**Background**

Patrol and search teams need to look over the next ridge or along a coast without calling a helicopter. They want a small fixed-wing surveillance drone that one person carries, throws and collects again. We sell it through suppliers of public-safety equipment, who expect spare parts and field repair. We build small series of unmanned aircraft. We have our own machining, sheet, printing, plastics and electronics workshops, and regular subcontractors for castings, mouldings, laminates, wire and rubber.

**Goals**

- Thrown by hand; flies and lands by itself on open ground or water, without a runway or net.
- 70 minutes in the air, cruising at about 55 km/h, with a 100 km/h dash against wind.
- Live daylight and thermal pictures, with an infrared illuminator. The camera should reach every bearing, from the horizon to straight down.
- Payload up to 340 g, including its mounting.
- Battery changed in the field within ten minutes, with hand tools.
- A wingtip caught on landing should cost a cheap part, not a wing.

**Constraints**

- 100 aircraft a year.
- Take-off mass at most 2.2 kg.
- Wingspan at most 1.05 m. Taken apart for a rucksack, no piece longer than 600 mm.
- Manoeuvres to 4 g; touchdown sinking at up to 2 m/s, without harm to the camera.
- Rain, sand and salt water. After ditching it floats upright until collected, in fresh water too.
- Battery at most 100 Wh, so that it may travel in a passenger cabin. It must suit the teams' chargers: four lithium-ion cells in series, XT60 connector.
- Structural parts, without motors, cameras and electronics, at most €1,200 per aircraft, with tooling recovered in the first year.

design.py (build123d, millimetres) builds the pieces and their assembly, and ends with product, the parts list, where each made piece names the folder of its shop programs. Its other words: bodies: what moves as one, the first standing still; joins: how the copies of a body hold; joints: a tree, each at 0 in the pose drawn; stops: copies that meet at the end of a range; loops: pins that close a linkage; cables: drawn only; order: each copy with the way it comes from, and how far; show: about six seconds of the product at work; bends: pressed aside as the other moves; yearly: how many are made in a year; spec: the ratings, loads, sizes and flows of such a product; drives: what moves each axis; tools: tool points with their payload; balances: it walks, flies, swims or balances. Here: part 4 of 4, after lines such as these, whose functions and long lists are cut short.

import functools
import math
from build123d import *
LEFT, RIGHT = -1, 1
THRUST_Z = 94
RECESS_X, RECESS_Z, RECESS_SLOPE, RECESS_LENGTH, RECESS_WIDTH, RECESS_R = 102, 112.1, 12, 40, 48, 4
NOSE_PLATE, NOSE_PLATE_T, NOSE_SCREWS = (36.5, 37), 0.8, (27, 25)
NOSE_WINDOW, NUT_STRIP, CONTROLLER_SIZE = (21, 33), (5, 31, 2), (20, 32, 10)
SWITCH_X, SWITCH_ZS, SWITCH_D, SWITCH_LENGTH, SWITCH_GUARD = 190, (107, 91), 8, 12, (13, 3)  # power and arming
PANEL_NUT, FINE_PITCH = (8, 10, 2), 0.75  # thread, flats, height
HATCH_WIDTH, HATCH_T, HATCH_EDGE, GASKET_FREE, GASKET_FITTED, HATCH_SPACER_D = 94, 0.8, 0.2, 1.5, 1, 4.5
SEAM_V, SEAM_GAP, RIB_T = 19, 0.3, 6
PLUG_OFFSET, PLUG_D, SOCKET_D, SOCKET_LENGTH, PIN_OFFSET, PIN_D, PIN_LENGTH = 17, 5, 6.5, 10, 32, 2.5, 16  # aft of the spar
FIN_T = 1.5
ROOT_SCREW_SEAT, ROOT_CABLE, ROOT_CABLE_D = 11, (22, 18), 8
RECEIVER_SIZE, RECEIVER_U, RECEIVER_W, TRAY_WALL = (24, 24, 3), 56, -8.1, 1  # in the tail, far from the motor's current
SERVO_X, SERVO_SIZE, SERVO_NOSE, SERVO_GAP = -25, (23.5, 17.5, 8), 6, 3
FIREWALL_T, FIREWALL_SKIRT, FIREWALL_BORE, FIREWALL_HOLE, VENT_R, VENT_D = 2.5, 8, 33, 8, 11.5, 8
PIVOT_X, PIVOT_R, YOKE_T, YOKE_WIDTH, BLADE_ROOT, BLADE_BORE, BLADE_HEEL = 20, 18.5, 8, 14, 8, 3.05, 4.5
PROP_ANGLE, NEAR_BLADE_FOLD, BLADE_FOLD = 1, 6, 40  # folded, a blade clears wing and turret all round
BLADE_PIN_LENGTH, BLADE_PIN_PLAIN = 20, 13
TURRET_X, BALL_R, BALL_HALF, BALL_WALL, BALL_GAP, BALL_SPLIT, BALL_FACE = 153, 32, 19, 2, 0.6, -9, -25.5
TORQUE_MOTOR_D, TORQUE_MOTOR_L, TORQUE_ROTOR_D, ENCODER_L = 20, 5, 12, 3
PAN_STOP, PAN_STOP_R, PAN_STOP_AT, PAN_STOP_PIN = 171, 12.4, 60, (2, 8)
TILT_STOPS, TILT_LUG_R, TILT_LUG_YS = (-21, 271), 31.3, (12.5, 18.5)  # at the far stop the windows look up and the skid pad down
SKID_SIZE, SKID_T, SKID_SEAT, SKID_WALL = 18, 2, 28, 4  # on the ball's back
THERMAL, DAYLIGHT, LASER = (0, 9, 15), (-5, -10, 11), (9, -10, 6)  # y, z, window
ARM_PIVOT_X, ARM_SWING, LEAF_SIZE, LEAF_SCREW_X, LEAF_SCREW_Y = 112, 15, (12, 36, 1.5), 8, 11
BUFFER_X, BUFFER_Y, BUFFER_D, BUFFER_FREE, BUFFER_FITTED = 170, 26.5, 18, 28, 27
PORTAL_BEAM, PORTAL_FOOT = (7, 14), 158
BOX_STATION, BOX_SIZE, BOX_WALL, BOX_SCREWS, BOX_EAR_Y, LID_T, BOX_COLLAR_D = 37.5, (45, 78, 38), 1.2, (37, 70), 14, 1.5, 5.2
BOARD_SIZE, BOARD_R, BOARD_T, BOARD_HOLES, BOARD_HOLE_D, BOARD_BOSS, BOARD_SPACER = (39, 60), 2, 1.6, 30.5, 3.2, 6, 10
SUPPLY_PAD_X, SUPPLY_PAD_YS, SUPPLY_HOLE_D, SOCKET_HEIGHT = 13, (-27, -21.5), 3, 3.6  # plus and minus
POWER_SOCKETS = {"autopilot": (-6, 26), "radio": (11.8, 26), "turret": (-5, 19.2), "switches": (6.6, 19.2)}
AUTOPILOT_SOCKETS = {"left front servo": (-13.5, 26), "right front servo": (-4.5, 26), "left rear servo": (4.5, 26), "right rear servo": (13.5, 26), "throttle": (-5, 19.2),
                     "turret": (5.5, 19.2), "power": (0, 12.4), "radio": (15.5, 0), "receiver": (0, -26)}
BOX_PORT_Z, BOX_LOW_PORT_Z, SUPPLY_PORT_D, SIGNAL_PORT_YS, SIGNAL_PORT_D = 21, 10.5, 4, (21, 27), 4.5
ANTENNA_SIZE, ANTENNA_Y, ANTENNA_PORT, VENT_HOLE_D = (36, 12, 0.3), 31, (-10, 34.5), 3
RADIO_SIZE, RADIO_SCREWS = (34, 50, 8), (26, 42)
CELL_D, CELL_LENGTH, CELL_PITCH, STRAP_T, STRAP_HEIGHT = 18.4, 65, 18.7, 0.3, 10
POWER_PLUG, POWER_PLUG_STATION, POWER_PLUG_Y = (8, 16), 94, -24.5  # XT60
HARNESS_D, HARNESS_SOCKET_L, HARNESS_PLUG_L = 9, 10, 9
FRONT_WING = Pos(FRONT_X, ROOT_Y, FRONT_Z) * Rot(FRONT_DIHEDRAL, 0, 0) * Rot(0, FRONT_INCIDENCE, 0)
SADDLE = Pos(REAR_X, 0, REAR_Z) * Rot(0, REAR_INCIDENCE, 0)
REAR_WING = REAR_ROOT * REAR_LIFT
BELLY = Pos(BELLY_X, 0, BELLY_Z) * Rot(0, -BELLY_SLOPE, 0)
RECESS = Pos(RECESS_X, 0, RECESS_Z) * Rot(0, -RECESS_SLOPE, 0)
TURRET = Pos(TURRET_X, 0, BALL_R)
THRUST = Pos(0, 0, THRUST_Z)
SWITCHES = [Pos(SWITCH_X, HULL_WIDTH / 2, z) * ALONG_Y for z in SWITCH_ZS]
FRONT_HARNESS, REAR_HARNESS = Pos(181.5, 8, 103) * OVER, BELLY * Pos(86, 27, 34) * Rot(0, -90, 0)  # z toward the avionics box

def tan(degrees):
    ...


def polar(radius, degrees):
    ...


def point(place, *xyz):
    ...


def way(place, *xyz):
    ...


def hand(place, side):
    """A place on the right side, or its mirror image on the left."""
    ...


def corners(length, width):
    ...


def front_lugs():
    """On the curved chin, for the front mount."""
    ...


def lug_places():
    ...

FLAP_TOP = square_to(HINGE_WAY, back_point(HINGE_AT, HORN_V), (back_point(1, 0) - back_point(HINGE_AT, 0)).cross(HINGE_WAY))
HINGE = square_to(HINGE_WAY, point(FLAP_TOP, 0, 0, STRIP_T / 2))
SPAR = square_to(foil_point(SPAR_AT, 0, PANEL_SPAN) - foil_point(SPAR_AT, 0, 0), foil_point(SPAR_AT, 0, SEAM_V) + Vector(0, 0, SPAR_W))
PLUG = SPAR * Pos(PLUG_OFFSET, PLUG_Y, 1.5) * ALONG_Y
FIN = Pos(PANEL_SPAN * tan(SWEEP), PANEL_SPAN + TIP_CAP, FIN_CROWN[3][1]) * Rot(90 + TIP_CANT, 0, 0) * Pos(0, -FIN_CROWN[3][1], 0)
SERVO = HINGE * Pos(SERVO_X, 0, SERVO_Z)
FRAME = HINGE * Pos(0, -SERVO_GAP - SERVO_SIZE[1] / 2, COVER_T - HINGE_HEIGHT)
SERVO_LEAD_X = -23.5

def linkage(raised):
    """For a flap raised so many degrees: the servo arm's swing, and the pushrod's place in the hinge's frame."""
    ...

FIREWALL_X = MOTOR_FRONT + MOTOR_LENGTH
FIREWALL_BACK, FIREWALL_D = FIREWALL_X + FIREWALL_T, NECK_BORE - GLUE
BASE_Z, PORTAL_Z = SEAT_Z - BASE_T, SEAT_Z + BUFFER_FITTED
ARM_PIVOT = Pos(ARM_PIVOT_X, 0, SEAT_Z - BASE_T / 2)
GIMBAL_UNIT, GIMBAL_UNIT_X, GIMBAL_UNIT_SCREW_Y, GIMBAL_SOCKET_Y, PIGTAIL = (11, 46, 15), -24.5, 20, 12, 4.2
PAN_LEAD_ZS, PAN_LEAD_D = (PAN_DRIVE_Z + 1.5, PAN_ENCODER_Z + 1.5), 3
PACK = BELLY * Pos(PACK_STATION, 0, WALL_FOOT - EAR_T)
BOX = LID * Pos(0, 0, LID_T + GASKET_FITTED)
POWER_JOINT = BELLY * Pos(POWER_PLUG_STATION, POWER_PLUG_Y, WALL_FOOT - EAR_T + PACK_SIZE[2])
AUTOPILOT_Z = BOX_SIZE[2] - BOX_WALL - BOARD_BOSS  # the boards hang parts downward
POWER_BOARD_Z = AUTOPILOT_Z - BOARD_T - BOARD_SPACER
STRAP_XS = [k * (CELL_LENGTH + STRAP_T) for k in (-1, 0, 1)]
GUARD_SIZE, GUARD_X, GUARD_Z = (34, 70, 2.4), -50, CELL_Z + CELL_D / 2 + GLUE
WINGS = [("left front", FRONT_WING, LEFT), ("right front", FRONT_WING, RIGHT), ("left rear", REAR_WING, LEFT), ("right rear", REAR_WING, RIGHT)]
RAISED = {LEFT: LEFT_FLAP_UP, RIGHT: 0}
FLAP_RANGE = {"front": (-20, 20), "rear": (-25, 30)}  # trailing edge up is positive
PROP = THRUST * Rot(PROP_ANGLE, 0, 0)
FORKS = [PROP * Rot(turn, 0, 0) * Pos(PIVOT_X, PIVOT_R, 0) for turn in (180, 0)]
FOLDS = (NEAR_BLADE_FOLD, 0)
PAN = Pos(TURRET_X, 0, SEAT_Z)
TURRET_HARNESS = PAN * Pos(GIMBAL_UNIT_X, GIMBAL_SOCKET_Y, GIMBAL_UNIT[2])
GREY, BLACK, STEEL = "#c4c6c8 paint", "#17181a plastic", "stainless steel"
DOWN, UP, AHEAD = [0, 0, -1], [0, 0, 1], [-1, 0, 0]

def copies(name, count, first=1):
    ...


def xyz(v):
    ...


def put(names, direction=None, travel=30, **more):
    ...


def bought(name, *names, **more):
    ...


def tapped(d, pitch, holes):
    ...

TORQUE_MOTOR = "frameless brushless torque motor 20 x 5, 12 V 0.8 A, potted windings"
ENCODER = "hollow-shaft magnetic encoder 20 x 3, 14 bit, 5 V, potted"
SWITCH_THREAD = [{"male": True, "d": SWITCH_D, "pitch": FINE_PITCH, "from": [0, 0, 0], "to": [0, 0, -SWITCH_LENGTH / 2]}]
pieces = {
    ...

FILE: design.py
    **bought("potted video encoder and two-axis gimbal driver module 14.8 V 6 W, with Ethernet and serial port", "Payload processor", finish="#2b3f57 anodised aluminium", material="aluminium", grams=22,
             threads=tapped(2, 0.4, [((0, k * GIMBAL_UNIT_SCREW_Y, 0), (0, k * GIMBAL_UNIT_SCREW_Y, 4.5)) for k in (-1, 1)])),
    **bought("BEARING 688", "Bearing outer ring", "Bearing inner ring", finish=STEEL),
    **bought("BEARING 6900", "Pan bearing outer ring", "Pan bearing inner ring", finish=STEEL),
    **bought(TORQUE_MOTOR, "Turret stator", finish="copper", material="steel", grams=6.5),
    **bought(TORQUE_MOTOR, "Turret rotor", finish="nickel", material="steel", grams=2.4),
    **bought(ENCODER, "Encoder reader", finish="#1f6b3a plastic", material="PBT-GF30", grams=1.2),
    **bought(ENCODER, "Encoder ring", finish="nickel", material="steel", grams=1.2),
    **bought("thermal camera core 640 x 480 with lens, 5 V 1 W", "Thermal camera", finish="#303236 anodised aluminium", material="aluminium", grams=24, threads=tapped(1.6, 0.35, [((x, 0, 0), (x, 0, -3.6)) for x in (-8, 8)])),
    **bought("daylight camera module 10 megapixel with lens, 5 V 1 W", "Daylight camera", finish="#303236 anodised aluminium", material="aluminium", grams=11, threads=tapped(1.6, 0.35, [((x, 0, 0), (x, 0, -3.6)) for x in (-4.5, 4.5)])),
    **bought("infrared laser illuminator module 5 V 0.3 W", "Illuminator", finish="brass", material="brass", grams=6, threads=tapped(1.6, 0.35, [((0, 0, 0), (0, 0, -3.6))])),
    **bought("germanium window 15 x 1", "Thermal window", finish="#2a2833 glass", material="glass", grams=0.9),
    **bought("glass window 11 x 1", "Daylight window", finish="clear", material="glass", grams=0.25),
    **bought("glass window 6 x 1", "Illuminator window", finish="clear", material="glass", grams=0.1),
    **bought("software-defined mesh radio module 14.8 V 5 W, with Ethernet and serial port", "Radio", finish="aluminium", material="aluminium", grams=30, threads=tapped(2, 0.4, [((*p, 0), (*p, 4)) for p in corners(*RADIO_SCREWS)])),
    **bought("potted satellite receiver module with patch antenna and compass, 5 V 0.2 W", "Satellite receiver", finish="#b08a62 plastic", material="ceramic", grams=12),
    **bought("self-adhesive film dipole antenna 36 x 12", "Antenna", finish=BLACK, material="PET", grams=1),
    **bought("self-adhesive membrane vent 10 mm", "Vent", finish="white plastic", material="PET", grams=0.05),
    **bought("sealed latching push-button switch 8 mm with guard ring, black, 24 V 1 A", "Power switch", finish=BLACK, material="PA6", grams=2.5, threads=SWITCH_THREAD),
    **bought("sealed latching push-button switch 8 mm with guard ring, red, 24 V 1 A", "Arming switch", finish="#c0281e plastic", material="PA6", grams=2.5, threads=SWITCH_THREAD),
    **bought("panel nut M8 x 0.75", "Switch nut", "Spindle nut", finish="nickel", material="brass", grams=0.6, threads=tapped(PANEL_NUT[0], FINE_PITCH, [((0, 0, 0), (0, 0, PANEL_NUT[2]))])),
    **bought("sealed latching connector, keyed plug and socket, 12 poles, 3 A", "Harness socket", "Harness plug", finish=BLACK, material="PA6", grams=1),
    **bought("nylon washer 4.5 x 2.7 x 1", "Hatch spacer", finish=BLACK, material="PA6", grams=0.02),
    **bought("aluminium spacer 5 x 3.2 x 10", "Board spacer", finish="aluminium", material="aluminium", grams=0.3),
    **bought("lithium-ion cell 18650, 3.6 V 3 Ah 30 A", "Cell", finish="#2f8f5b plastic", material="steel DC01", grams=46),
    **bought("4S lithium-ion protection module 60 A with balancer, fuse and thermistor", "Protection module", finish="#1f4f8b plastic", material="FR4", grams=10),
    **bought("XT60 plug, board mounting, 60 A", "Battery plug", finish="#e0b020 plastic", material="PA6", grams=3.5),
    **bought("XT60 socket, potted side entry, with sealing shroud and mounting ear, 60 A", "Battery socket", finish="#e0b020 plastic", material="PA6", grams=4),
    **bought("INSERT M2.5x4", "Saddle insert", "Mount insert", "Box insert", "Lug insert", "Rib insert"),
    **bought("INSERT M2.5x4", "Tip insert", finish="#2a2826 brass"),
    **bought("INSERT M3x4", "Bay insert", "Board insert"),
    **bought("ISO4762 M2.5x16", "Root screw", finish="blackened stainless steel"),
    **bought("ISO7380 M2.5x6", "Fin screw", finish="blackened stainless steel"),
    **bought("ISO4762 M2.5x12", "Spinner screw", finish="blackened stainless steel"),
    **bought("folding-propeller blade bolt M3 x 20, socket head, plain shank 13, A4-80", "Blade pin", finish=STEEL, material="stainless steel 316", grams=1.5,  # a blade pulls with 410 N at 9,300 rpm
             threads=[{"male": True, "d": 3, "pitch": 0.5, "from": [0, 0, -BLADE_PIN_PLAIN], "to": [0, 0, -BLADE_PIN_LENGTH]}]),
    **bought("ISO4762 M3x18", "Board screw", finish=STEEL),
    **bought("ISO4762 M3x6", "Motor screw", finish=STEEL),
    **bought("ISO7380 M2.5x8", "Hatch screw", finish=STEEL),
    **bought("ISO7380 M2.5x6", "Lid screw", "Turret screw", "Mount screw", finish=STEEL),
    **bought("ISO7380 M2.5x5", "Leaf screw", finish=STEEL),
    **bought("ISO7380 M3x6", "Box screw", "Battery screw", finish=STEEL),
    **bought("ISO7045 M1.6x4", "Nose screw", "Sensor screw", finish=STEEL),
    **bought("ISO7045 M2x4", "Radio screw", finish=STEEL),
    **bought("ISO7045 M2x5", "Housing screw", finish=STEEL),
    **bought("ISO7045 M2x6", "Processor screw", finish=STEEL),
    **bought("ISO10642 M2x6", "Spindle screw", finish=STEEL),
    **bought("TAPPING 2.2x6.5", "Cover screw", "Lug screw", "Camera plate screw", "Socket screw", finish=STEEL),
    **bought("TAPPING 2.2x6.5", "Cap screw", "Front screw", finish="blackened stainless steel"),
    **bought("ISO4762 M2.5x5", "Shear screw", finish="white plastic", material="PA6"),  # nylon: it shears at about 150 N along the spar
    **bought("ISO10511 M3", "Blade nut", finish=STEEL),
    **bought("ISO4032 M8x1", "Propeller nut", finish=STEEL),
    **bought("ISO2338 2.5x16", "Locating pin", finish=STEEL),
    **bought("ISO2338 2.5x10", "Stub dowel", finish=STEEL),
    **bought("ISO2338 2x8", "Stop pin", finish=STEEL),
}

bodies = {
    "airframe": ["Hull-1"],
    "propeller": ["Motor rotor-1", "Collet-1", "Backplate-1", "Propeller yoke-1", "Propeller nut-1", "Spinner-1", "Spinner screw-1", *copies("Blade pin", 2), *copies("Blade nut", 2)],
    "left blade": ["Blade-1"],
    "right blade": ["Blade-2"],
    "turret arm": ["Turret base-1", "Moving leaf-1", *copies("Leaf screw", 2), "Pan housing-1", *copies("Housing screw", 3), "Pan bearing outer ring-1", "Bearing outer ring-1", "Turret stator-1",
                   "Encoder reader-1", "Payload processor-1", *copies("Processor screw", 2), "Harness socket-3", "Harness plug-3"],
    "turret": ["Turret yoke-1", "Stop pin-1", "Pan spindle-1", "Spindle nut-1", *copies("Spindle screw", 4), *copies("Turret cap", 2), *copies("Cap screw", 4), "Pan bearing inner ring-1", "Bearing inner ring-1",
               *copies("Bearing outer ring", 2, 2), "Turret rotor-1", "Encoder ring-1", "Turret stator-2", "Encoder reader-2"],
    "camera ball": ["Camera shell-1", "Camera front-1", *copies("Front screw", 2), "Skid pad-1", "Camera plate-1", *copies("Camera plate screw", 2), *copies("Sensor screw", 5), "Thermal camera-1",
                    "Daylight camera-1", "Illuminator-1", "Thermal window-1", "Daylight window-1", "Illuminator window-1", *copies("Trunnion", 2), *copies("Bearing inner ring", 2, 2), "Turret rotor-2", "Encoder ring-2"],
}


def bonded(how, host, *guests):
    return [[guest, host, how] for guest in guests]


# Machine screws in metal and the propeller nut go in with medium threadlocker; beside ASA, resin or polycarbonate it is a cyanoacrylate grade made for plastics.
# Inserts are melted in and hold by their knurls
joins = [
    *bonded("glue", "Hull-1", "Firewall-1", "Front mount-1", "Rear saddle-1", "Front wall-1", "Middle wall-1", *copies("Nut strip", 2), "Float block-1", *copies("Side float", 2)),
    *[[f"Nose float-{k}", f"Side float-{k}", "glue"] for k in (1, 2)],
    ["Speed controller-1", "Nose plate-1", "glue"],  # heat-conducting epoxy
    *bonded("glue", "Front mount-1", "Left front stub-1", "Right front stub-1", *copies("Stub dowel", 2), *copies("Spar sleeve", 2), *copies("Landing buffer", 2), "Harness socket-1"),
    ["Stub dowel-1", "Left front stub-1", "glue"], ["Stub dowel-2", "Right front stub-1", "glue"],
    *bonded("press", "Front mount-1", *copies("Mount insert", 4)),
    *bonded("press", "Rear saddle-1", *copies("Saddle insert", 8), "Bay insert-6"),
    *bonded("press", "Front wall-1", *copies("Bay insert", 2)),
    *bonded("press", "Middle wall-1", *copies("Bay insert", 3, 3)),
    ["Harness socket-2", "Middle wall-1", "glue"], ["Harness socket-3", "Payload processor-1", "glue"], ["Satellite receiver-1", "Rear saddle-1", "glue"],
    *[[f"Lug insert-{k}", f"Hatch lug-{k}", "press"] for k in range(1, 9)],
    ["Hatch gasket-1", "Hatch-1", "glue"],
    ["Collet-1", "Motor rotor-1", "clamp"],  # a taper collet, which the nut draws shut along the axis; no screw crosses its slit
    *bonded("press", "Avionics box-1", *copies("Box insert", 4), *copies("Board insert", 4)),
    *bonded("glue", "Avionics box-1", "Vent-1", *copies("Antenna", 2)),
    ["Thermal pad-1", "Box lid-1", "glue"],
    ["Radio-1", "Box lid-1", "glue"],  # bedded in heat-conducting sealant, which closes its screw holes
    *bonded("glue", "Battery case-1", *copies("Cell", 8), "Battery lid-1"),
    # Spot welds. The two middle straps are welded opened out, then folded double between the cells; drawn as one layer
    *[[strap_copy, f"Cell-{k}", "weld"] for strap_copy, cells in (("Cell strap-1", (1, 2)), ("Cell strap-2", (3, 4)), ("Cell strap-3", (1, 2, 5, 6)), ("Cell strap-4", (3, 4, 7, 8)), ("Bridge strap-1", (5, 6, 7, 8))) for k in cells],
    *bonded("solder", "Protection module-1", "Cell strap-1", "Cell strap-2", "Battery plug-1"),
    *bonded("glue", "Protection module-1", *copies("Cell", 4)),  # bedded on the cells, which take the plug's pull
    *bonded("glue", "Battery lid-1", "Battery plug-1", "Plug gasket-1", "Vent-2"),
    ["Battery bail-1", "Battery case-1", "linked"],  # it swings down in its eyes once the hatch is off
    # Between metals, bearings, torque motors and encoders sit in low-strength retaining compound, and press out. The seats of yoke and shell take epoxy, as the compound cracks their plastics.
    # The ball's front and the caps are screwed on.
    *bonded("glue", "Pan housing-1", "Pan bearing outer ring-1", "Bearing outer ring-1", "Turret stator-1", "Encoder reader-1"),
    *bonded("glue", "Pan spindle-1", "Pan bearing inner ring-1", "Bearing inner ring-1", "Turret rotor-1", "Encoder ring-1"),
    *bonded("glue", "Turret yoke-1", *copies("Bearing outer ring", 2, 2), "Turret stator-2", "Encoder reader-2", "Stop pin-1"),
    *bonded("glue", "Trunnion-1", "Bearing inner ring-2", "Encoder ring-2"),
    *bonded("glue", "Trunnion-2", "Bearing inner ring-3", "Turret rotor-2"),
    *bonded("glue", "Camera shell-1", *copies("Trunnion", 2), "Skid pad-1"),
    *bonded("glue", "Camera front-1", "Thermal window-1", "Daylight window-1", "Illuminator window-1"),
]

# Turning opens the blades against their forks, and the airstream folds them to their second heels. The controller parks the propeller level for gliding and landing.
# To land, the ball rolls to its far stop, skid pad down; the ground's drag holds it there. The arm gives it 12 mm of stroke, and the buffers take 3 J: a sink of 2 m/s.
# The controller keeps pan and tilt one degree short of their stops.
joints = [
    {"name": "propeller", "type": "hinge", "on": "airframe", "moves": "propeller", "at": [PIVOT_X, 0, THRUST_Z], "axis": AHEAD},
    *[{"name": f"{name} fold", "type": "hinge", "on": "propeller", "moves": name, "at": xyz(fork.position), "axis": xyz(way(fork, 0, 0, -1)), "range": [-fold, BLADE_FOLD - fold], "holds_by": "load"}
      for name, fork, fold in zip(("left blade", "right blade"), FORKS, FOLDS)],
    {"name": "turret arm", "type": "hinge", "on": "airframe", "moves": "turret arm", "at": xyz(ARM_PIVOT.position), "axis": [0, -1, 0], "range": [0, ARM_SWING], "holds_by": "load"},
    {"name": "camera pan", "type": "hinge", "on": "turret arm", "moves": "turret", "at": xyz(TURRET.position), "axis": UP, "range": [-PAN_STOP, PAN_STOP]},
    {"name": "camera tilt", "type": "hinge", "on": "turret", "moves": "camera ball", "at": xyz(TURRET.position), "axis": [0, -1, 0], "range": list(TILT_STOPS)},
]
stops = [
    *[{"joint": f"{name} blade fold", "at": end - fold, "between": [f"Blade-{k}", "Propeller yoke-1"]} for k, name, fold in zip((1, 2), ("left", "right"), FOLDS) for end in (0, BLADE_FOLD)],
    {"joint": "turret arm", "at": 0, "between": ["Turret base-1", "Rest washer-1"]},
    {"joint": "turret arm", "at": ARM_SWING, "between": ["Turret base-1", "Front mount-1"]},
    *[{"joint": "camera pan", "at": k * PAN_STOP, "between": ["Stop pin-1", "Turret base-1"]} for k in (-1, 1)],
    *[{"joint": "camera tilt", "at": end, "between": ["Camera front-1", "Turret yoke-1"]} for end in TILT_STOPS],
]
drives = [
    # 0.0136 N m per A: 22 A, and 31 A under the limit. Full throttle on 14.4 V turns 7,900 rpm standing (27 A, 16 N), 7,500 rpm at cruise speed and 8,500 rpm in the dash.
    {"joint": "propeller", "by": ["Motor stator-1", "Motor rotor-1"], "rated": 0.3, "peak": 0.42, "speed": 51000},
    {"joint": "camera pan", "by": ["Turret stator-1", "Turret rotor-1"], "rated": 0.012, "peak": 0.03, "speed": 60},
    {"joint": "camera tilt", "by": ["Turret stator-2", "Turret rotor-2"], "rated": 0.012, "peak": 0.03, "speed": 60},
]
loops, panel_steps, socket_steps, ROOTS = [], [], [], ["Left front stub-1", "Right front stub-1", "Left root block-1", "Right root block-1"]
for n, (name, wing, side) in enumerate(WINGS, 1):
    own = lambda piece: f"{'Left' if side == LEFT else 'Right'} {piece}-{(n + 1) // 2}"
    each = lambda piece, count=1: [f"{piece}-{n + 4 * k}" for k in range(count)]
    along = lambda place, *direction: way(hand(wing * place, side), direction[0], side * direction[1], direction[2])
    hinge, rod = wing * HINGE, wing * HINGE * linkage(RAISED[side])[1]
    axis = xyz(-way(hand(hinge, side), 0, 1, 0))
    flap, arm, link = f"{name} flap", f"{name} servo arm", f"{name} pushrod"
    bodies.update({flap: [own("flap core"), *each("Flap upper skin"), *each("Flap lower skin"), *each("Horn")], arm: each("Servo arm"), link: [*each("Pushrod"), *each("Rod keeper", 2)]})
    joints += [
        {"name": flap, "type": "hinge", "on": "airframe", "moves": flap, "at": xyz(hand(hinge, side).position), "axis": axis, "range": [a - RAISED[side] for a in FLAP_RANGE[name.split()[1]]], "flexes": own("hinge strip")},
        {"name": arm, "type": "hinge", "on": "airframe", "moves": arm, "at": xyz(hand(wing * SERVO, side).position), "axis": axis},
        {"name": link, "type": "hinge", "on": arm, "moves": link, "at": xyz(hand(rod, side).position), "axis": axis},
    ]
    loops.append({"between": [link, flap], "at": xyz(hand(rod * Pos(-SERVO_X, 0, 0), side).position), "axis": axis})
    drives.append({"joint": flap, "by": [*each("Servo"), *each("Servo arm")], "rated": 0.2, "peak": 0.39, "speed": 350})  # 0.28 N m through the 13 : 18 linkage
    joins += [
        *bonded("glue", own("wing core"), own("upper skin"), own("lower skin"), *each("Spar"), *each("Servo frame")),
        *bonded("glue", own("root rib"), own("upper skin"), own("lower skin"), *each("Spar"), *each("Locating pin"), *each("Wing plug")),
        *bonded("glue", own("tip rib"), own("upper skin"), own("lower skin")),
        [own("upper skin"), own("lower skin"), "glue"],  # the seam along the leading edge is filled with adhesive
        *bonded("press", own("tip rib"), *each("Tip insert", 2)),
        *bonded("glue", own("flap core"), *each("Flap upper skin"), *each("Flap lower skin"), *each("Horn")),
        [*each("Horn"), *each("Flap lower skin"), "glue"],
        *bonded("glue", own("hinge strip"), own("upper skin"), *each("Flap upper skin")),
        *bonded("clamp", each("Pushrod")[0], *each("Rod keeper", 2)),  # push-on clips
        *bonded("glue", ROOTS[n - 1], *each("Spar sleeve"), *each("Socket grommet")),
        [*each("Wing socket"), *each("Socket grommet"), "press"], [*each("Rib insert"), own("root rib"), "press"],
    ]
    above, below, outboard, sideways = along(Location(), 0.047, 0, 1), along(HINGE, 0, 0, -1), along(SPAR, 0, 1, 0), along(HINGE, 0, 1, 0)
    flap_frame = HINGE * Rot(0, -RAISED[side], 0)
    socket_steps += [put(each("Spar sleeve"), outboard, 50), put(each("Socket grommet"), outboard, 20), put(each("Wing socket"), outboard, 20)]
    panel_steps += [
        {"group": f"{name} root rib", "steps": [put(own("root rib")), put(each("Rib insert"), along(SPAR, 0, 0, -1), 10), put(each("Locating pin") + each("Wing plug"), -outboard, 20)]},
        {"group": f"{name} tip rib", "steps": [put(own("tip rib")), put(each("Tip insert", 2), along(FIN, 0, 0, -1), 10)]},
        {"group": flap, "steps": [put(own("flap core")), put(each("Flap upper skin"), along(flap_frame, 0, 0, 1)), put(each("Flap lower skin"), along(flap_frame, 0, 0, -1)), put(each("Horn"), along(flap_frame, 0, 0, -1))]},
        {"group": f"{name} panel", "steps": [
            put(own("wing core")), put(each("Spar"), along(SPAR, 0, 0, -1)), put(each("Servo frame"), below), put(f"@{name} root rib", -outboard, 70), put(f"@{name} tip rib", outboard),
            put(own("upper skin"), above), put(own("lower skin"), -above), put(each("Servo") + each("Servo arm"), below), put(each("Servo cover"), below), put(each("Cover screw", 4), below, 12),
            put(f"@{flap}", along(HINGE, 1, 0, 0), 60), put(own("hinge strip"), along(FLAP_TOP, 0, 0, 1)), put(each("Pushrod"), sideways, 10), put(each("Rod keeper", 2), -sideways, 6)]},
        put(f"@{name} panel", outboard, 60), put(each("Shear screw"), along(SPAR, 0, 0, -1), 12),
    ]
    if n > 2:
        panel_steps += [put(f"Fin-{n - 2}", along(FIN, 0, 0, -1)), put([f"Fin screw-{n - 2}", f"Fin screw-{n}"], along(FIN, 0, 0, -1), 12)]

BELOW, FORWARD = way(BELLY, 0, 0, -1), way(BELLY, -1, 0, 0)
OUT = {LEFT: [0, -1, 0], RIGHT: [0, 1, 0]}
HARNESS = [[f"Harness socket-{k}", f"Harness plug-{k}"] for k in (1, 2, 3)]
IN_WINDOW = [[RECESS_X - FIREWALL_BACK, 0, 0], [0, 0, 45]]
# Each loom is a finished lead: its wing sockets are threaded out through the roots' ducts, and pushed back into their grommets.
# The harness plugs and the battery socket hang on the avionics box's leads, and rise with it beside the walls. The turret is plugged in while it hangs on its service loop.
order = [
    put("Hull-1"),
    *[put(f"Nut strip-{k}", path=[xyz(way(RECESS, 0, 0, -1) * 2), xyz(way(RECESS, end, 0, 0) * NOSE_SCREWS[0] / 2), xyz(way(RECESS, 0, 0, 1) * 20)]) for k, end in ((1, 1), (2, -1))],
    *[step for k, side in ((1, LEFT), (2, RIGHT)) for step in (
        put(f"Side float-{k}", path=[[0, -8 * side, 0], [132, 0, -11], [0, 0, -60]]), put(f"Nose float-{k}", path=[[0, -3 * side, 0], [40, 0, 0], [0, 0, -60]]))],
    put("Float block-1", BELOW, 70),
    put(["Power switch-1", "Arming switch-1"], OUT[RIGHT], 20), *[put(c, path=[[0, -22, 0], [-15, 0, 0], [0, 0, -60]]) for c in copies("Switch nut", 2)],
    {"group": "saddle", "steps": [put("Rear saddle-1"), put(copies("Saddle insert", 8), way(SADDLE, 0, 0, 1), 10), put("Bay insert-6", BELOW, 10), put("Satellite receiver-1", way(SADDLE, 0, 0, 1), 15)]},
    put("@saddle", path=[xyz(way(SADDLE, 0, 0, -1) * 0.8), xyz(way(SADDLE, -1, 0, 0) * 20), xyz(FORWARD * 45), xyz(BELOW * 45)]),
    *[step for k, place in enumerate(lug_places(), 1) for step in (
        {"group": f"lug {k}", "steps": [put(f"Hatch lug-{k}"), put(f"Lug insert-{k}", way(place, 0, 0, -1), 10)]},
        put(f"@lug {k}", path=[xyz(way(place, 0, -1, 0) * 8), xyz(BELOW * 20)]), put(copies("Lug screw", 2, 2 * k - 1), way(place, 0, 1, 0), 12))],
    {"group": "front wall", "steps": [put("Front wall-1"), put(copies("Bay insert", 2), BELOW, 10)]}, put("@front wall", BELOW, 70),
    {"group": "middle wall", "steps": [put("Middle wall-1"), put(copies("Bay insert", 3, 3), BELOW, 10), put(HARNESS[1], -FORWARD, 25)]}, put("@middle wall", BELOW, 70),
    put("Firewall-1", AHEAD, 40), put(["Motor stator-1", "Motor rotor-1"], AHEAD, 50), *[put(c, path=IN_WINDOW) for c in copies("Motor screw", 4)],
    {"group": "controller", "steps": [put("Speed controller-1"), put("Nose plate-1", way(RECESS, 0, 0, 1))]}, put("@controller", way(RECESS, 0, 0, 1)), put(copies("Nose screw", 4), way(RECESS, 0, 0, 1), 10),
    {"group": "mount", "steps": [put("Front mount-1"), put(copies("Mount insert", 4), DOWN, 15), put(copies("Landing buffer", 2), DOWN, 45), put(HARNESS[0], UP, 30), *[
        step for k, (_, wing, side) in enumerate(WINGS[:2], 1) for step in (put(f"Stub dowel-{k}", way(hand(wing, side), 0, side, 0), 15), put(ROOTS[k - 1], way(hand(wing, side), 0, side, 0), 20))]]},
    put("@mount", DOWN, 60), put(copies("Mount screw", 2), way(front_lugs()[0], 0, 0, -1), 15),
    *[put(root, way(SADDLE, 0, 0, 1)) for root in ROOTS[2:]], put(copies("Root screw", 8), way(SADDLE, 0, 0, 1), 25),
    *socket_steps,
    {"group": "lid", "steps": [put("Box lid-1"), put("Radio-1", -BELOW), put(copies("Radio screw", 4), BELOW, 10), put("Box gasket-1", -BELOW), put("Thermal pad-1", BELOW)]},
    {"group": "avionics", "steps": [
        put("Avionics box-1"), put(copies("Box insert", 4), BELOW, 10), put(copies("Board insert", 4), BELOW, 45), put("Autopilot board-1", BELOW, 45), put(copies("Board spacer", 4), BELOW, 40),
        put("Power board-1", BELOW, 35), put(copies("Board screw", 4), BELOW, 45), put(["Vent-1", *copies("Antenna", 2)], -BELOW), put("@lid", BELOW), put(copies("Lid screw", 4), BELOW, 15)]},
    put("@avionics", BELOW, 70), put(copies("Box screw", 4), BELOW, 15), put("Battery socket-1", BELOW, 50), put("Socket screw-1", BELOW, 45),
    {"group": "sensors", "steps": [put("Camera plate-1"), put(["Thermal camera-1", "Daylight camera-1", "Illuminator-1"], AHEAD), put(copies("Sensor screw", 5), [1, 0, 0], 10)]},
    {"group": "camera front", "steps": [put("Camera front-1"), put(["Thermal window-1", "Daylight window-1", "Illuminator window-1"], AHEAD, 10)]},
    {"group": "ball", "steps": [put("Camera shell-1"), put("Skid pad-1", [1, 0, 0], 10), put("@sensors", AHEAD, 50), put(copies("Camera plate screw", 2), AHEAD, 45), put("@camera front", AHEAD),
                                put(copies("Front screw", 2), AHEAD, 25)]},
    {"group": "yoke", "steps": [
        put("Turret yoke-1"), put("Stop pin-1", UP, 15), put("Pan spindle-1", UP), put(copies("Spindle screw", 4), DOWN, 75), put("@ball", DOWN, 70),
        *[step for k, side, unit in ((1, LEFT, ["Encoder reader-2", "Encoder ring-2"]), (2, RIGHT, ["Turret stator-2", "Turret rotor-2"])) for step in (
            put(f"Trunnion-{k}", OUT[side]), put([f"Bearing outer ring-{k + 1}", f"Bearing inner ring-{k + 1}"], OUT[side]), put(unit, OUT[side]),
            put(f"Turret cap-{k}", OUT[side]), put(copies("Cap screw", 2, 2 * k - 1), OUT[side], 15))]]},
    {"group": "pan drive", "steps": [
        put("Pan housing-1"), put(["Encoder reader-1", "Encoder ring-1"], DOWN), put(["Turret stator-1", "Turret rotor-1"], DOWN), put(["Pan bearing outer ring-1", "Pan bearing inner ring-1"], DOWN),
        put(["Bearing outer ring-1", "Bearing inner ring-1"], UP)]},
    {"group": "turret", "steps": [
        put("Turret base-1"), put("@pan drive", UP), put(copies("Housing screw", 3), UP, 35), put("Payload processor-1", UP), put(copies("Processor screw", 2), DOWN, 10), put(HARNESS[2], UP),
        put(["Fixed leaf-1", "Moving leaf-1"], DOWN), put(copies("Leaf screw", 2), DOWN, 10), put("@yoke", DOWN, 45), put("Spindle nut-1", UP, 10)]},
    put("@turret", DOWN, 50), put(copies("Turret screw", 2, 3), DOWN, 80), put(copies("Rest washer", 2), DOWN, 80), put(copies("Turret screw", 2), DOWN, 80),
    {"group": "cells", "steps": [
        put("Bridge strap-1"), *[put(c, FORWARD) for c in (*copies("Cell", 4, 5), *copies("Cell strap", 2, 3), *copies("Cell", 4), *copies("Cell strap", 2))], put("Protection module-1", -BELOW), put("Battery plug-1", -BELOW)]},
    {"group": "battery", "steps": [put("Battery case-1"), put("@cells", -BELOW), put("Battery lid-1", -BELOW), put(["Plug gasket-1", "Vent-2"], -BELOW), put("Battery bail-1", in_place="opened")]},
    put("@battery", BELOW, 50), put(copies("Battery screw", 2), BELOW, 15),
    {"group": "hatch", "steps": [put("Hatch-1"), put("Hatch gasket-1", -BELOW), put(copies("Hatch spacer", 6), -BELOW, 10)]},
    put("@hatch", BELOW), put(copies("Hatch tab", 6), BELOW, 15), put(copies("Hatch screw", 6), BELOW, 15),
    *panel_steps,
    put("Collet-1", AHEAD), put("Backplate-1", AHEAD, 40), put("Propeller yoke-1", AHEAD), put("Propeller nut-1", AHEAD, 15), put("Spinner-1", AHEAD, 40), put("Spinner screw-1", AHEAD, 20),
    *[put(f"Blade-{k}", way(fork, 0, 1, 0)) for k, fork in enumerate(FORKS, 1)], put(copies("Blade pin", 2), way(PROP, 0, 0, 1)), put(copies("Blade nut", 2), way(PROP, 0, 0, -1), 10),
]


def cable(d, finish, *path, body="airframe"):
    """A lead through corners, each rounded; a name among the corners is the body that carries those after it."""
    spots = []
    for item in path:
        if isinstance(item, str):
            body = item
        else:
            spots.append((body, Vector(item)))
    ways = [(b[1] - a[1]).normalized() for a, b in zip(spots, spots[1:])]
    runs = [(b[1] - a[1]).length for a, b in zip(spots, spots[1:])]
    cuts = [0, *(3.6 * d * tan(a.get_angle(b) / 2) + 0.4 * d for a, b in zip(ways, ways[1:])), 0]
    room = [min(1, 0.96 * run / max(a + b, 1e-6)) for run, a, b in zip(runs, cuts, cuts[1:])]
    through = [[spots[0][0], xyz(spots[0][1]), xyz(ways[0])]]
    for k, (carrier, spot) in enumerate(spots[1:-1], 1):
        cut = cuts[k] * min(room[k - 1], room[k])
        through += [[carrier, xyz(spot - ways[k - 1] * cut), xyz(ways[k - 1])], [carrier, xyz(spot + ways[k] * cut), xyz(ways[k])]]
    return {"d": d, "finish": finish, "through": through + [[spots[-1][0], xyz(spots[-1][1]), xyz(ways[-1])]]}


def lead(d, finishes, *path, body="airframe"):
    """Two or three cores of diameter d, laid side by side along one way."""
    radius = 0.51 * d / math.sin(math.pi / len(finishes))
    cores = [{"d": d, "finish": finish, "through": []} for finish in finishes]
    through = cable(d + radius, None, *path, body=body)["through"]
    last = Vector(through[0][2])
    across = last.cross(Vector(0.1, 1, 0.2))
    for carrier, spot, heading in through:
        new = Vector(heading)
        across, last = across - (last + new) * (across.dot(new) / (1 + last.dot(new))), new  # the cores go round each bend untwisted
        for k, core in enumerate(cores):
            core["through"].append([carrier, xyz(point(Plane(spot, across, heading).location, *polar(radius, 360 * k / len(cores)))), heading])
    return cores


def on(place, *spots, side=RIGHT):
    return [Vector(p.X, side * p.Y, p.Z) for p in (point(place, *s) for s in spots)]


def socket(name, z=BOX_PORT_Z):
    """Across the autopilot board at height z, and up into one of its sockets."""
    return on(BOX, (*AUTOPILOT_SOCKETS[name], z), (*AUTOPILOT_SOCKETS[name], AUTOPILOT_Z - BOARD_T - SOCKET_HEIGHT))


def into_box(end, y, name, z=BOX_PORT_Z, reach=36):
    """From outside, through a port in the front (-1) or rear (1) wall."""
    return [*on(BOX, (end * reach, y, z), (AUTOPILOT_SOCKETS[name][0] + end * 4.5, y, z)), *socket(name, z)]


def harness(place, x, y, plug=False):
    """Straight into the back of a harness socket, or out of its plug; x and y are across it."""
    return on(place, *((x, y, z) for z in ((HARNESS_PLUG_L, HARNESS_PLUG_L + 5) if plug else (-HARNESS_SOCKET_L - 5.5, -HARNESS_SOCKET_L))))


def over_portal(y, start=142):
    return [(start, y, PORTAL_Z + PORTAL_BEAM[1] + 2.5), (BUFFER_X + 9, y, PORTAL_Z + PORTAL_BEAM[1] + 2.5)]


def to_power_board(y, name):
    """From outside, through a low port, and up into one of the power board's sockets."""
    x = POWER_SOCKETS[name][0]
    return on(BOX, (-36, y, BOX_LOW_PORT_Z), (x - 8, y, BOX_LOW_PORT_Z), (*POWER_SOCKETS[name], BOX_LOW_PORT_Z), (*POWER_SOCKETS[name], POWER_SOCKET_Z))


def service_loop(k, y):
    """Out of the turret's plug, round a loop that stores 70 mm, and over the portal."""
    return [*harness(TURRET_HARNESS, 0, 2 * k, True), "airframe", (131, 16 + 2 * k, 112), (155, 18 + 2 * k, 112), (155, 21 + 2 * k, 96), (136, 24 + 2 * k, 96), *over_portal(y, 136)]


def beside_battery(lift):
    return [*on(SADDLE, (15, 42.5, lift - 6)), *on(BELLY, (190, 42.5, lift + 20), (110, 42.5, lift + 31))]


def down_spindle(y, x, z):
    """From the processor up to height z, and over to the spindle's bore."""
    return [*on(PAN, (GIMBAL_UNIT_X, y, GIMBAL_UNIT[2]), (GIMBAL_UNIT_X, y, z), (x, y, z)), "turret", *on(TURRET, (x, y, OVER_BALL[0][2]))]


RED, DARK, SIGNAL = "red rubber", "black rubber", "#d8772a rubber"
PAIR, THREE_CORE, PHASES, ETHERNET = (RED, DARK), (RED, DARK, SIGNAL), (RED, DARK, "blue rubber"), ("green rubber", "white rubber")
CONTROLLER_END, POWER_SOCKET_Z = CONTROLLER_SIZE[0] / 2, POWER_BOARD_Z - BOARD_T - SOCKET_HEIGHT
OVER_BALL = [(0, -4, 33.4), (0, -12, 31.3), (0, -21.3, 25.9), (0, -22.5, 12)]  # in the yoke's groove, to the left cheek

# Supply: battery 4S2P, 14.4 V, 86 Wh, cells and protection module 60 A, through the sealed XT60 to the power board (14 AWG, current shunt). All loads at their peak take 37 A.
#   14.4 V, 32 A: arming transistors -> speed controller (50 A, limited to 32 A; it parks the rotor by the index lead) -> three phases -> propeller motor.
#   14.4 V: power transistor -> three branches, each with its own fuse, so that a fault in turret or radio leaves the flight controls alive:
#     3 A: 5 V converter (2.4 A peak);  1 A: radio (0.35 A);
#     3 A: turret lead (2.3 A peak, on three poles each way) -> payload processor -> pan and tilt motors (0.8 A peak each), encoders, cameras, illuminator.
#   5 V, 5 A: converter -> autopilot board -> harness connectors -> wing plugs -> four servos (1 A peak each); satellite receiver.
#   3.3 V, 0.2 A: regulator on the autopilot board -> processor, inertial unit, barometer.
# Video: cameras -> payload processor, which compresses it -> 100 Mbit/s Ethernet -> radio. Serial leads carry only commands and telemetry, to and from the autopilot.
# Stop: the power switch drives the gate of the power transistor, and lies in series with the arming switch, which drives the gates of the arming transistors.
#   Arming off takes the supply from the speed controller, and the autopilot senses it; power off takes it from every drive and module.
# Leads are silicone-insulated, potted where they pass the box, and sleeved at the firewall and the hull's back.
cables = [
    *[cable(3.2, colour, *on(POWER_JOINT, (-POWER_PLUG[0] / 2, y - POWER_PLUG_Y, 10), (-9, y - POWER_PLUG_Y, 10)), *on(BOX, (27, y, BOX_PORT_Z), (SUPPLY_PAD_X, y, BOX_PORT_Z))) for colour, y in zip(PAIR, SUPPLY_PAD_YS)],
    *[cable(3.2, colour, *on(RECESS, (CONTROLLER_END, y + 15, -7.5), (CONTROLLER_END + 8, y + 15, -7.5)), *over_portal(y), *on(BOX, (-33, y, BOX_PORT_Z), (-SUPPLY_PAD_X, y, BOX_PORT_Z))) for colour, y in zip(PAIR, SUPPLY_PAD_YS)],
    *[cable(3.2, colour, *on(THRUST, (FIREWALL_X, p.X - VENT_R, p.Y), (90 - p.Y, p.X - VENT_R, p.Y)), *on(RECESS, (-4 - 2 * p.Y, p.X - VENT_R, -CONTROLLER_SIZE[2]))) for colour, p in zip(PHASES, (polar(1.87, a) for a in (90, 210, 330)))],
    *lead(0.5, THREE_CORE, *on(THRUST, (FIREWALL_X, VENT_R + 3, 0), (90, VENT_R + 3, 0)), *on(RECESS, (-4, VENT_R, -CONTROLLER_SIZE[2]))),
    *lead(0.7, (SIGNAL, DARK), *on(RECESS, (CONTROLLER_END, 8, -7.5), (CONTROLLER_END + 8, 8, -7.5)), *over_portal(20), *into_box(-1, 20, "throttle")),
    *[core for k, place in zip((-1, 1), SWITCHES) for core in (
        *lead(0.7, (SIGNAL, DARK), *on(place, (0, 0, -SWITCH_LENGTH), (0, 0, -SWITCH_LENGTH - 5 - k)), (SWITCH_X, 30.5 - k, 118.5), *harness(FRONT_HARNESS, 2, k)),
        *lead(0.7, (SIGNAL, DARK), *harness(FRONT_HARNESS, 2, k, True), *to_power_board(21 + k, "switches")))],
    *lead(0.6, THREE_CORE, *service_loop(-1, 22), *into_box(-1, 22, "turret"), body="turret arm"),
    *lead(0.9, PAIR, *service_loop(0, 26), *to_power_board(26, "turret"), body="turret arm"),
    *lead(0.6, ETHERNET, *service_loop(1, 28), *on(BOX, (-36, 28, BOX_LOW_PORT_Z), (-18, 28, BOX_LOW_PORT_Z), (-12, 22, BOX_LOW_PORT_Z), (-12, 22, RADIO_SIZE[2] - GASKET_FITTED)), body="turret arm"),
    *[core for name, _, side in WINGS[:2] for core in (
        *lead(0.8, THREE_CORE, *on(FRONT_WING * PLUG, (0, 0, -SOCKET_LENGTH), (0, 0, -44), side=side), (125, side * 30, 100), *over_portal(side * 32), (180, side * 18, 118.5), *harness(FRONT_HARNESS, -0.5, -1.5 * side)),
        *lead(0.8, THREE_CORE, *harness(FRONT_HARNESS, 0, -1.5 * side, True), *into_box(-1, 27 + side, f"{name} servo")))],
    *[core for name, _, side in WINGS[2:] for core in (
        *lead(0.8, THREE_CORE, *on(REAR_WING * PLUG, (0, 0, -SOCKET_LENGTH), (0, 0, -30), side=side), *on(SADDLE, (*ROOT_CABLE, 6.4), (*ROOT_CABLE, -10 + side), side=side), *beside_battery(side),
              *harness(REAR_HARNESS, 1.2 * side, 1)),
        *lead(0.8, THREE_CORE, *harness(REAR_HARNESS, 1.2 * side, 1, True), *into_box(1, 27 + side, f"{name} servo", reach=26)))],
    *[core for _, wing, side in WINGS for core in lead(0.8, THREE_CORE, *on(wing * PLUG, (0, 0, RIB_T - 0.8), (0, 0, 30), side=side), *on(wing * FRAME, (SERVO_LEAD_X, -SERVO_SIZE[1] / 2, 5.4), side=side))],

    *lead(0.6, THREE_CORE, *on(SADDLE, (RECEIVER_U + 3, RECEIVER_SIZE[1] / 2, RECEIVER_W + 1.5), (RECEIVER_U + 3, 22, RECEIVER_W + 1.5), (42, 42.5, -5)), *beside_battery(3), *harness(REAR_HARNESS, 0, -1.5)),
    *lead(0.6, THREE_CORE, *harness(REAR_HARNESS, 0, -1.5, True), *into_box(1, SIGNAL_PORT_YS[0], "receiver", reach=26)),
    *lead(0.8, THREE_CORE, *on(BOX, (*POWER_SOCKETS["autopilot"], POWER_SOCKET_Z), (*POWER_SOCKETS["autopilot"], 9), (-4, 34.5, 9), (0, 34.5, 20)), *socket("power", 20)),
    *lead(0.9, PAIR, *on(BOX, (*POWER_SOCKETS["radio"], POWER_SOCKET_Z), (POWER_SOCKETS["radio"][0], RADIO_SIZE[1] / 2 - 1, RADIO_SIZE[2] - GASKET_FITTED))),
    *lead(0.6, (SIGNAL, DARK), *on(BOX, (7.5, -RADIO_SIZE[1] / 2, 4), (7.5, -34.5, 4), (7.5, -34.5, BOX_PORT_Z), (7.5, -10, BOX_PORT_Z)), *socket("radio")),
    *[cable(1.1, DARK, *on(BOX, (ANTENNA_PORT[0], RADIO_SIZE[1] / 2, 4), (*ANTENNA_PORT, 4), (*ANTENNA_PORT, BOX_SIZE[2]), side=side)) for side in (LEFT, RIGHT)],
    *[cable(0.8, "white rubber", *on(PACK, (x, y, GUARD_Z), (x - 8, y, GUARD_Z + 1.2), (GUARD_X + GUARD_SIZE[0] / 2, y, GUARD_Z + 1.2))) for x, y in ((0, -CELL_PITCH), (0, CELL_PITCH), (STRAP_XS[2], 0))],
    *lead(0.9, THREE_CORE, *on(TURRET_HARNESS, (0, 0, -HARNESS_SOCKET_L), (0, 0, -HARNESS_SOCKET_L - PIGTAIL)), body="turret arm"),
    *lead(0.7, PHASES, *on(PAN, (GIMBAL_UNIT_X + GIMBAL_UNIT[0] / 2, 0, PAN_LEAD_ZS[0]), (-TORQUE_MOTOR_D / 2, 0, PAN_LEAD_ZS[0])), body="turret arm"),
    *lead(0.5, THREE_CORE, *on(PAN, (GIMBAL_UNIT_X + 3, 0, GIMBAL_UNIT[2]), (GIMBAL_UNIT_X + 3, 0, PAN_LEAD_ZS[1]), (-TORQUE_MOTOR_D / 2, 0, PAN_LEAD_ZS[1])), body="turret arm"),
    *lead(0.5, THREE_CORE, *down_spindle(1, 0.6, 35.5), *on(TURRET * Pos(0.6, 0, 0), *OVER_BALL[1:], (0, -33.5, 12), (0, -33.5, 0)), "camera ball", *on(TURRET, (0.6, -10.5, 0)), body="turret arm"),
    *lead(0.4, THREE_CORE, *down_spindle(0, -0.8, 34.5), *on(TURRET * Pos(-0.8, 0, 0), *OVER_BALL[1:3], (0, -22.5, 13), (0, -27, 10)), body="turret arm"),
    *lead(0.5, PHASES, *down_spindle(-1, 0, 36.5), *on(TURRET, *OVER_BALL[1:3], (0, -22.5, 14), (0, -28.5, 10), side=LEFT), body="turret arm"),
    *lead(0.5, THREE_CORE, *on(TURRET, (4, DAYLIGHT[0], -1), (4, DAYLIGHT[0], -3)), body="camera ball"),
    *lead(0.5, PAIR, *on(TURRET, (4, LASER[0], -1), (4, LASER[0], -6)), body="camera ball"),
]


def surfaces(pitch, roll):
    """All four flaps, from neutral: the front and rear ones move against each other for pitch, the sides for roll."""
    return {f"{name} flap": (pitch if "rear" in name else -pitch) - side * roll - RAISED[side] for name, _, side in WINGS}


product = {
    "name": "Tandem-wing reconnaissance drone",
    "yearly": 100,
    "pieces": pieces,
    "bodies": bodies,
    "joins": joins,
    "joints": joints,
    "stops": stops,
    "loops": loops,
    "bends": [[c, "Turret base-1"] for c in copies("Landing buffer", 2)],
    "drives": drives,
    "tools": [{"on": "Front mount-1", "at": xyz(TURRET.position), "payload_kg": 0.34}],  # the seat's rating, of which the fitted turret and its arm take three quarters
    "balances": True,  # it flies: balance point 272 aft, neutral point 287
    "cables": cables,
    "order": order,
    "show": [
        {"move": {"propeller": 720, "left blade fold": -NEAR_BLADE_FOLD, **surfaces(0, 0)}, "seconds": 1},
        {"move": {"propeller": 2160, **surfaces(18, 0), "camera tilt": 40}, "seconds": 1, "steady": True},
        {"move": {"propeller": 3600, **surfaces(0, 18), "camera pan": 60}, "seconds": 1, "steady": True},
        {"move": {"propeller": 6480, **surfaces(0, -18), "camera pan": -60, "camera tilt": 80}, "seconds": 2, "steady": True},
        {"move": {"propeller": 7200, **surfaces(0, 0), "camera pan": 0, "camera tilt": 20}, "seconds": 1},
        {"move": {"left blade fold": BLADE_FOLD - NEAR_BLADE_FOLD, "right blade fold": BLADE_FOLD, **surfaces(20, 0), "camera tilt": TILT_STOPS[1] - 1}, "seconds": 1.5},
        {"move": {"turret arm": ARM_SWING - 3}, "seconds": 0.3},
        {"move": {"turret arm": 0}, "seconds": 0.3},
    ],
    "spec": {"grams": 1800, "size": [637, 932, None], "volts": 14.4, "watts": 70, "run_hours": 1.17,
             "loads": [*({"on": "Turret yoke-1", "newtons": newtons, "way": xyz(Vector(drag, 0, 1).normalized()), "at": [TURRET_X, 0, BALL_R - SKID_SEAT - SKID_T]} for newtons, drag in ((400, 0), (340, 0.5))),
                       {"on": "Camera shell-1", "newtons": 130, "way": UP, "at": [TURRET_X, 0, 0]},
                       {"on": "Fin-2", "newtons": 23, "way": UP, "at": xyz((REAR_WING * FIN * Pos(100, -85, -FIN_T / 2)).position)},
                       *({"on": f"Spar-{n}", "newtons": 17 if "front" in name else 10, "way": UP, "at": xyz(hand(wing * SPAR * Pos(0, 187, 0), side).position)} for n, (name, wing, side) in enumerate(WINGS, 1))]},
}
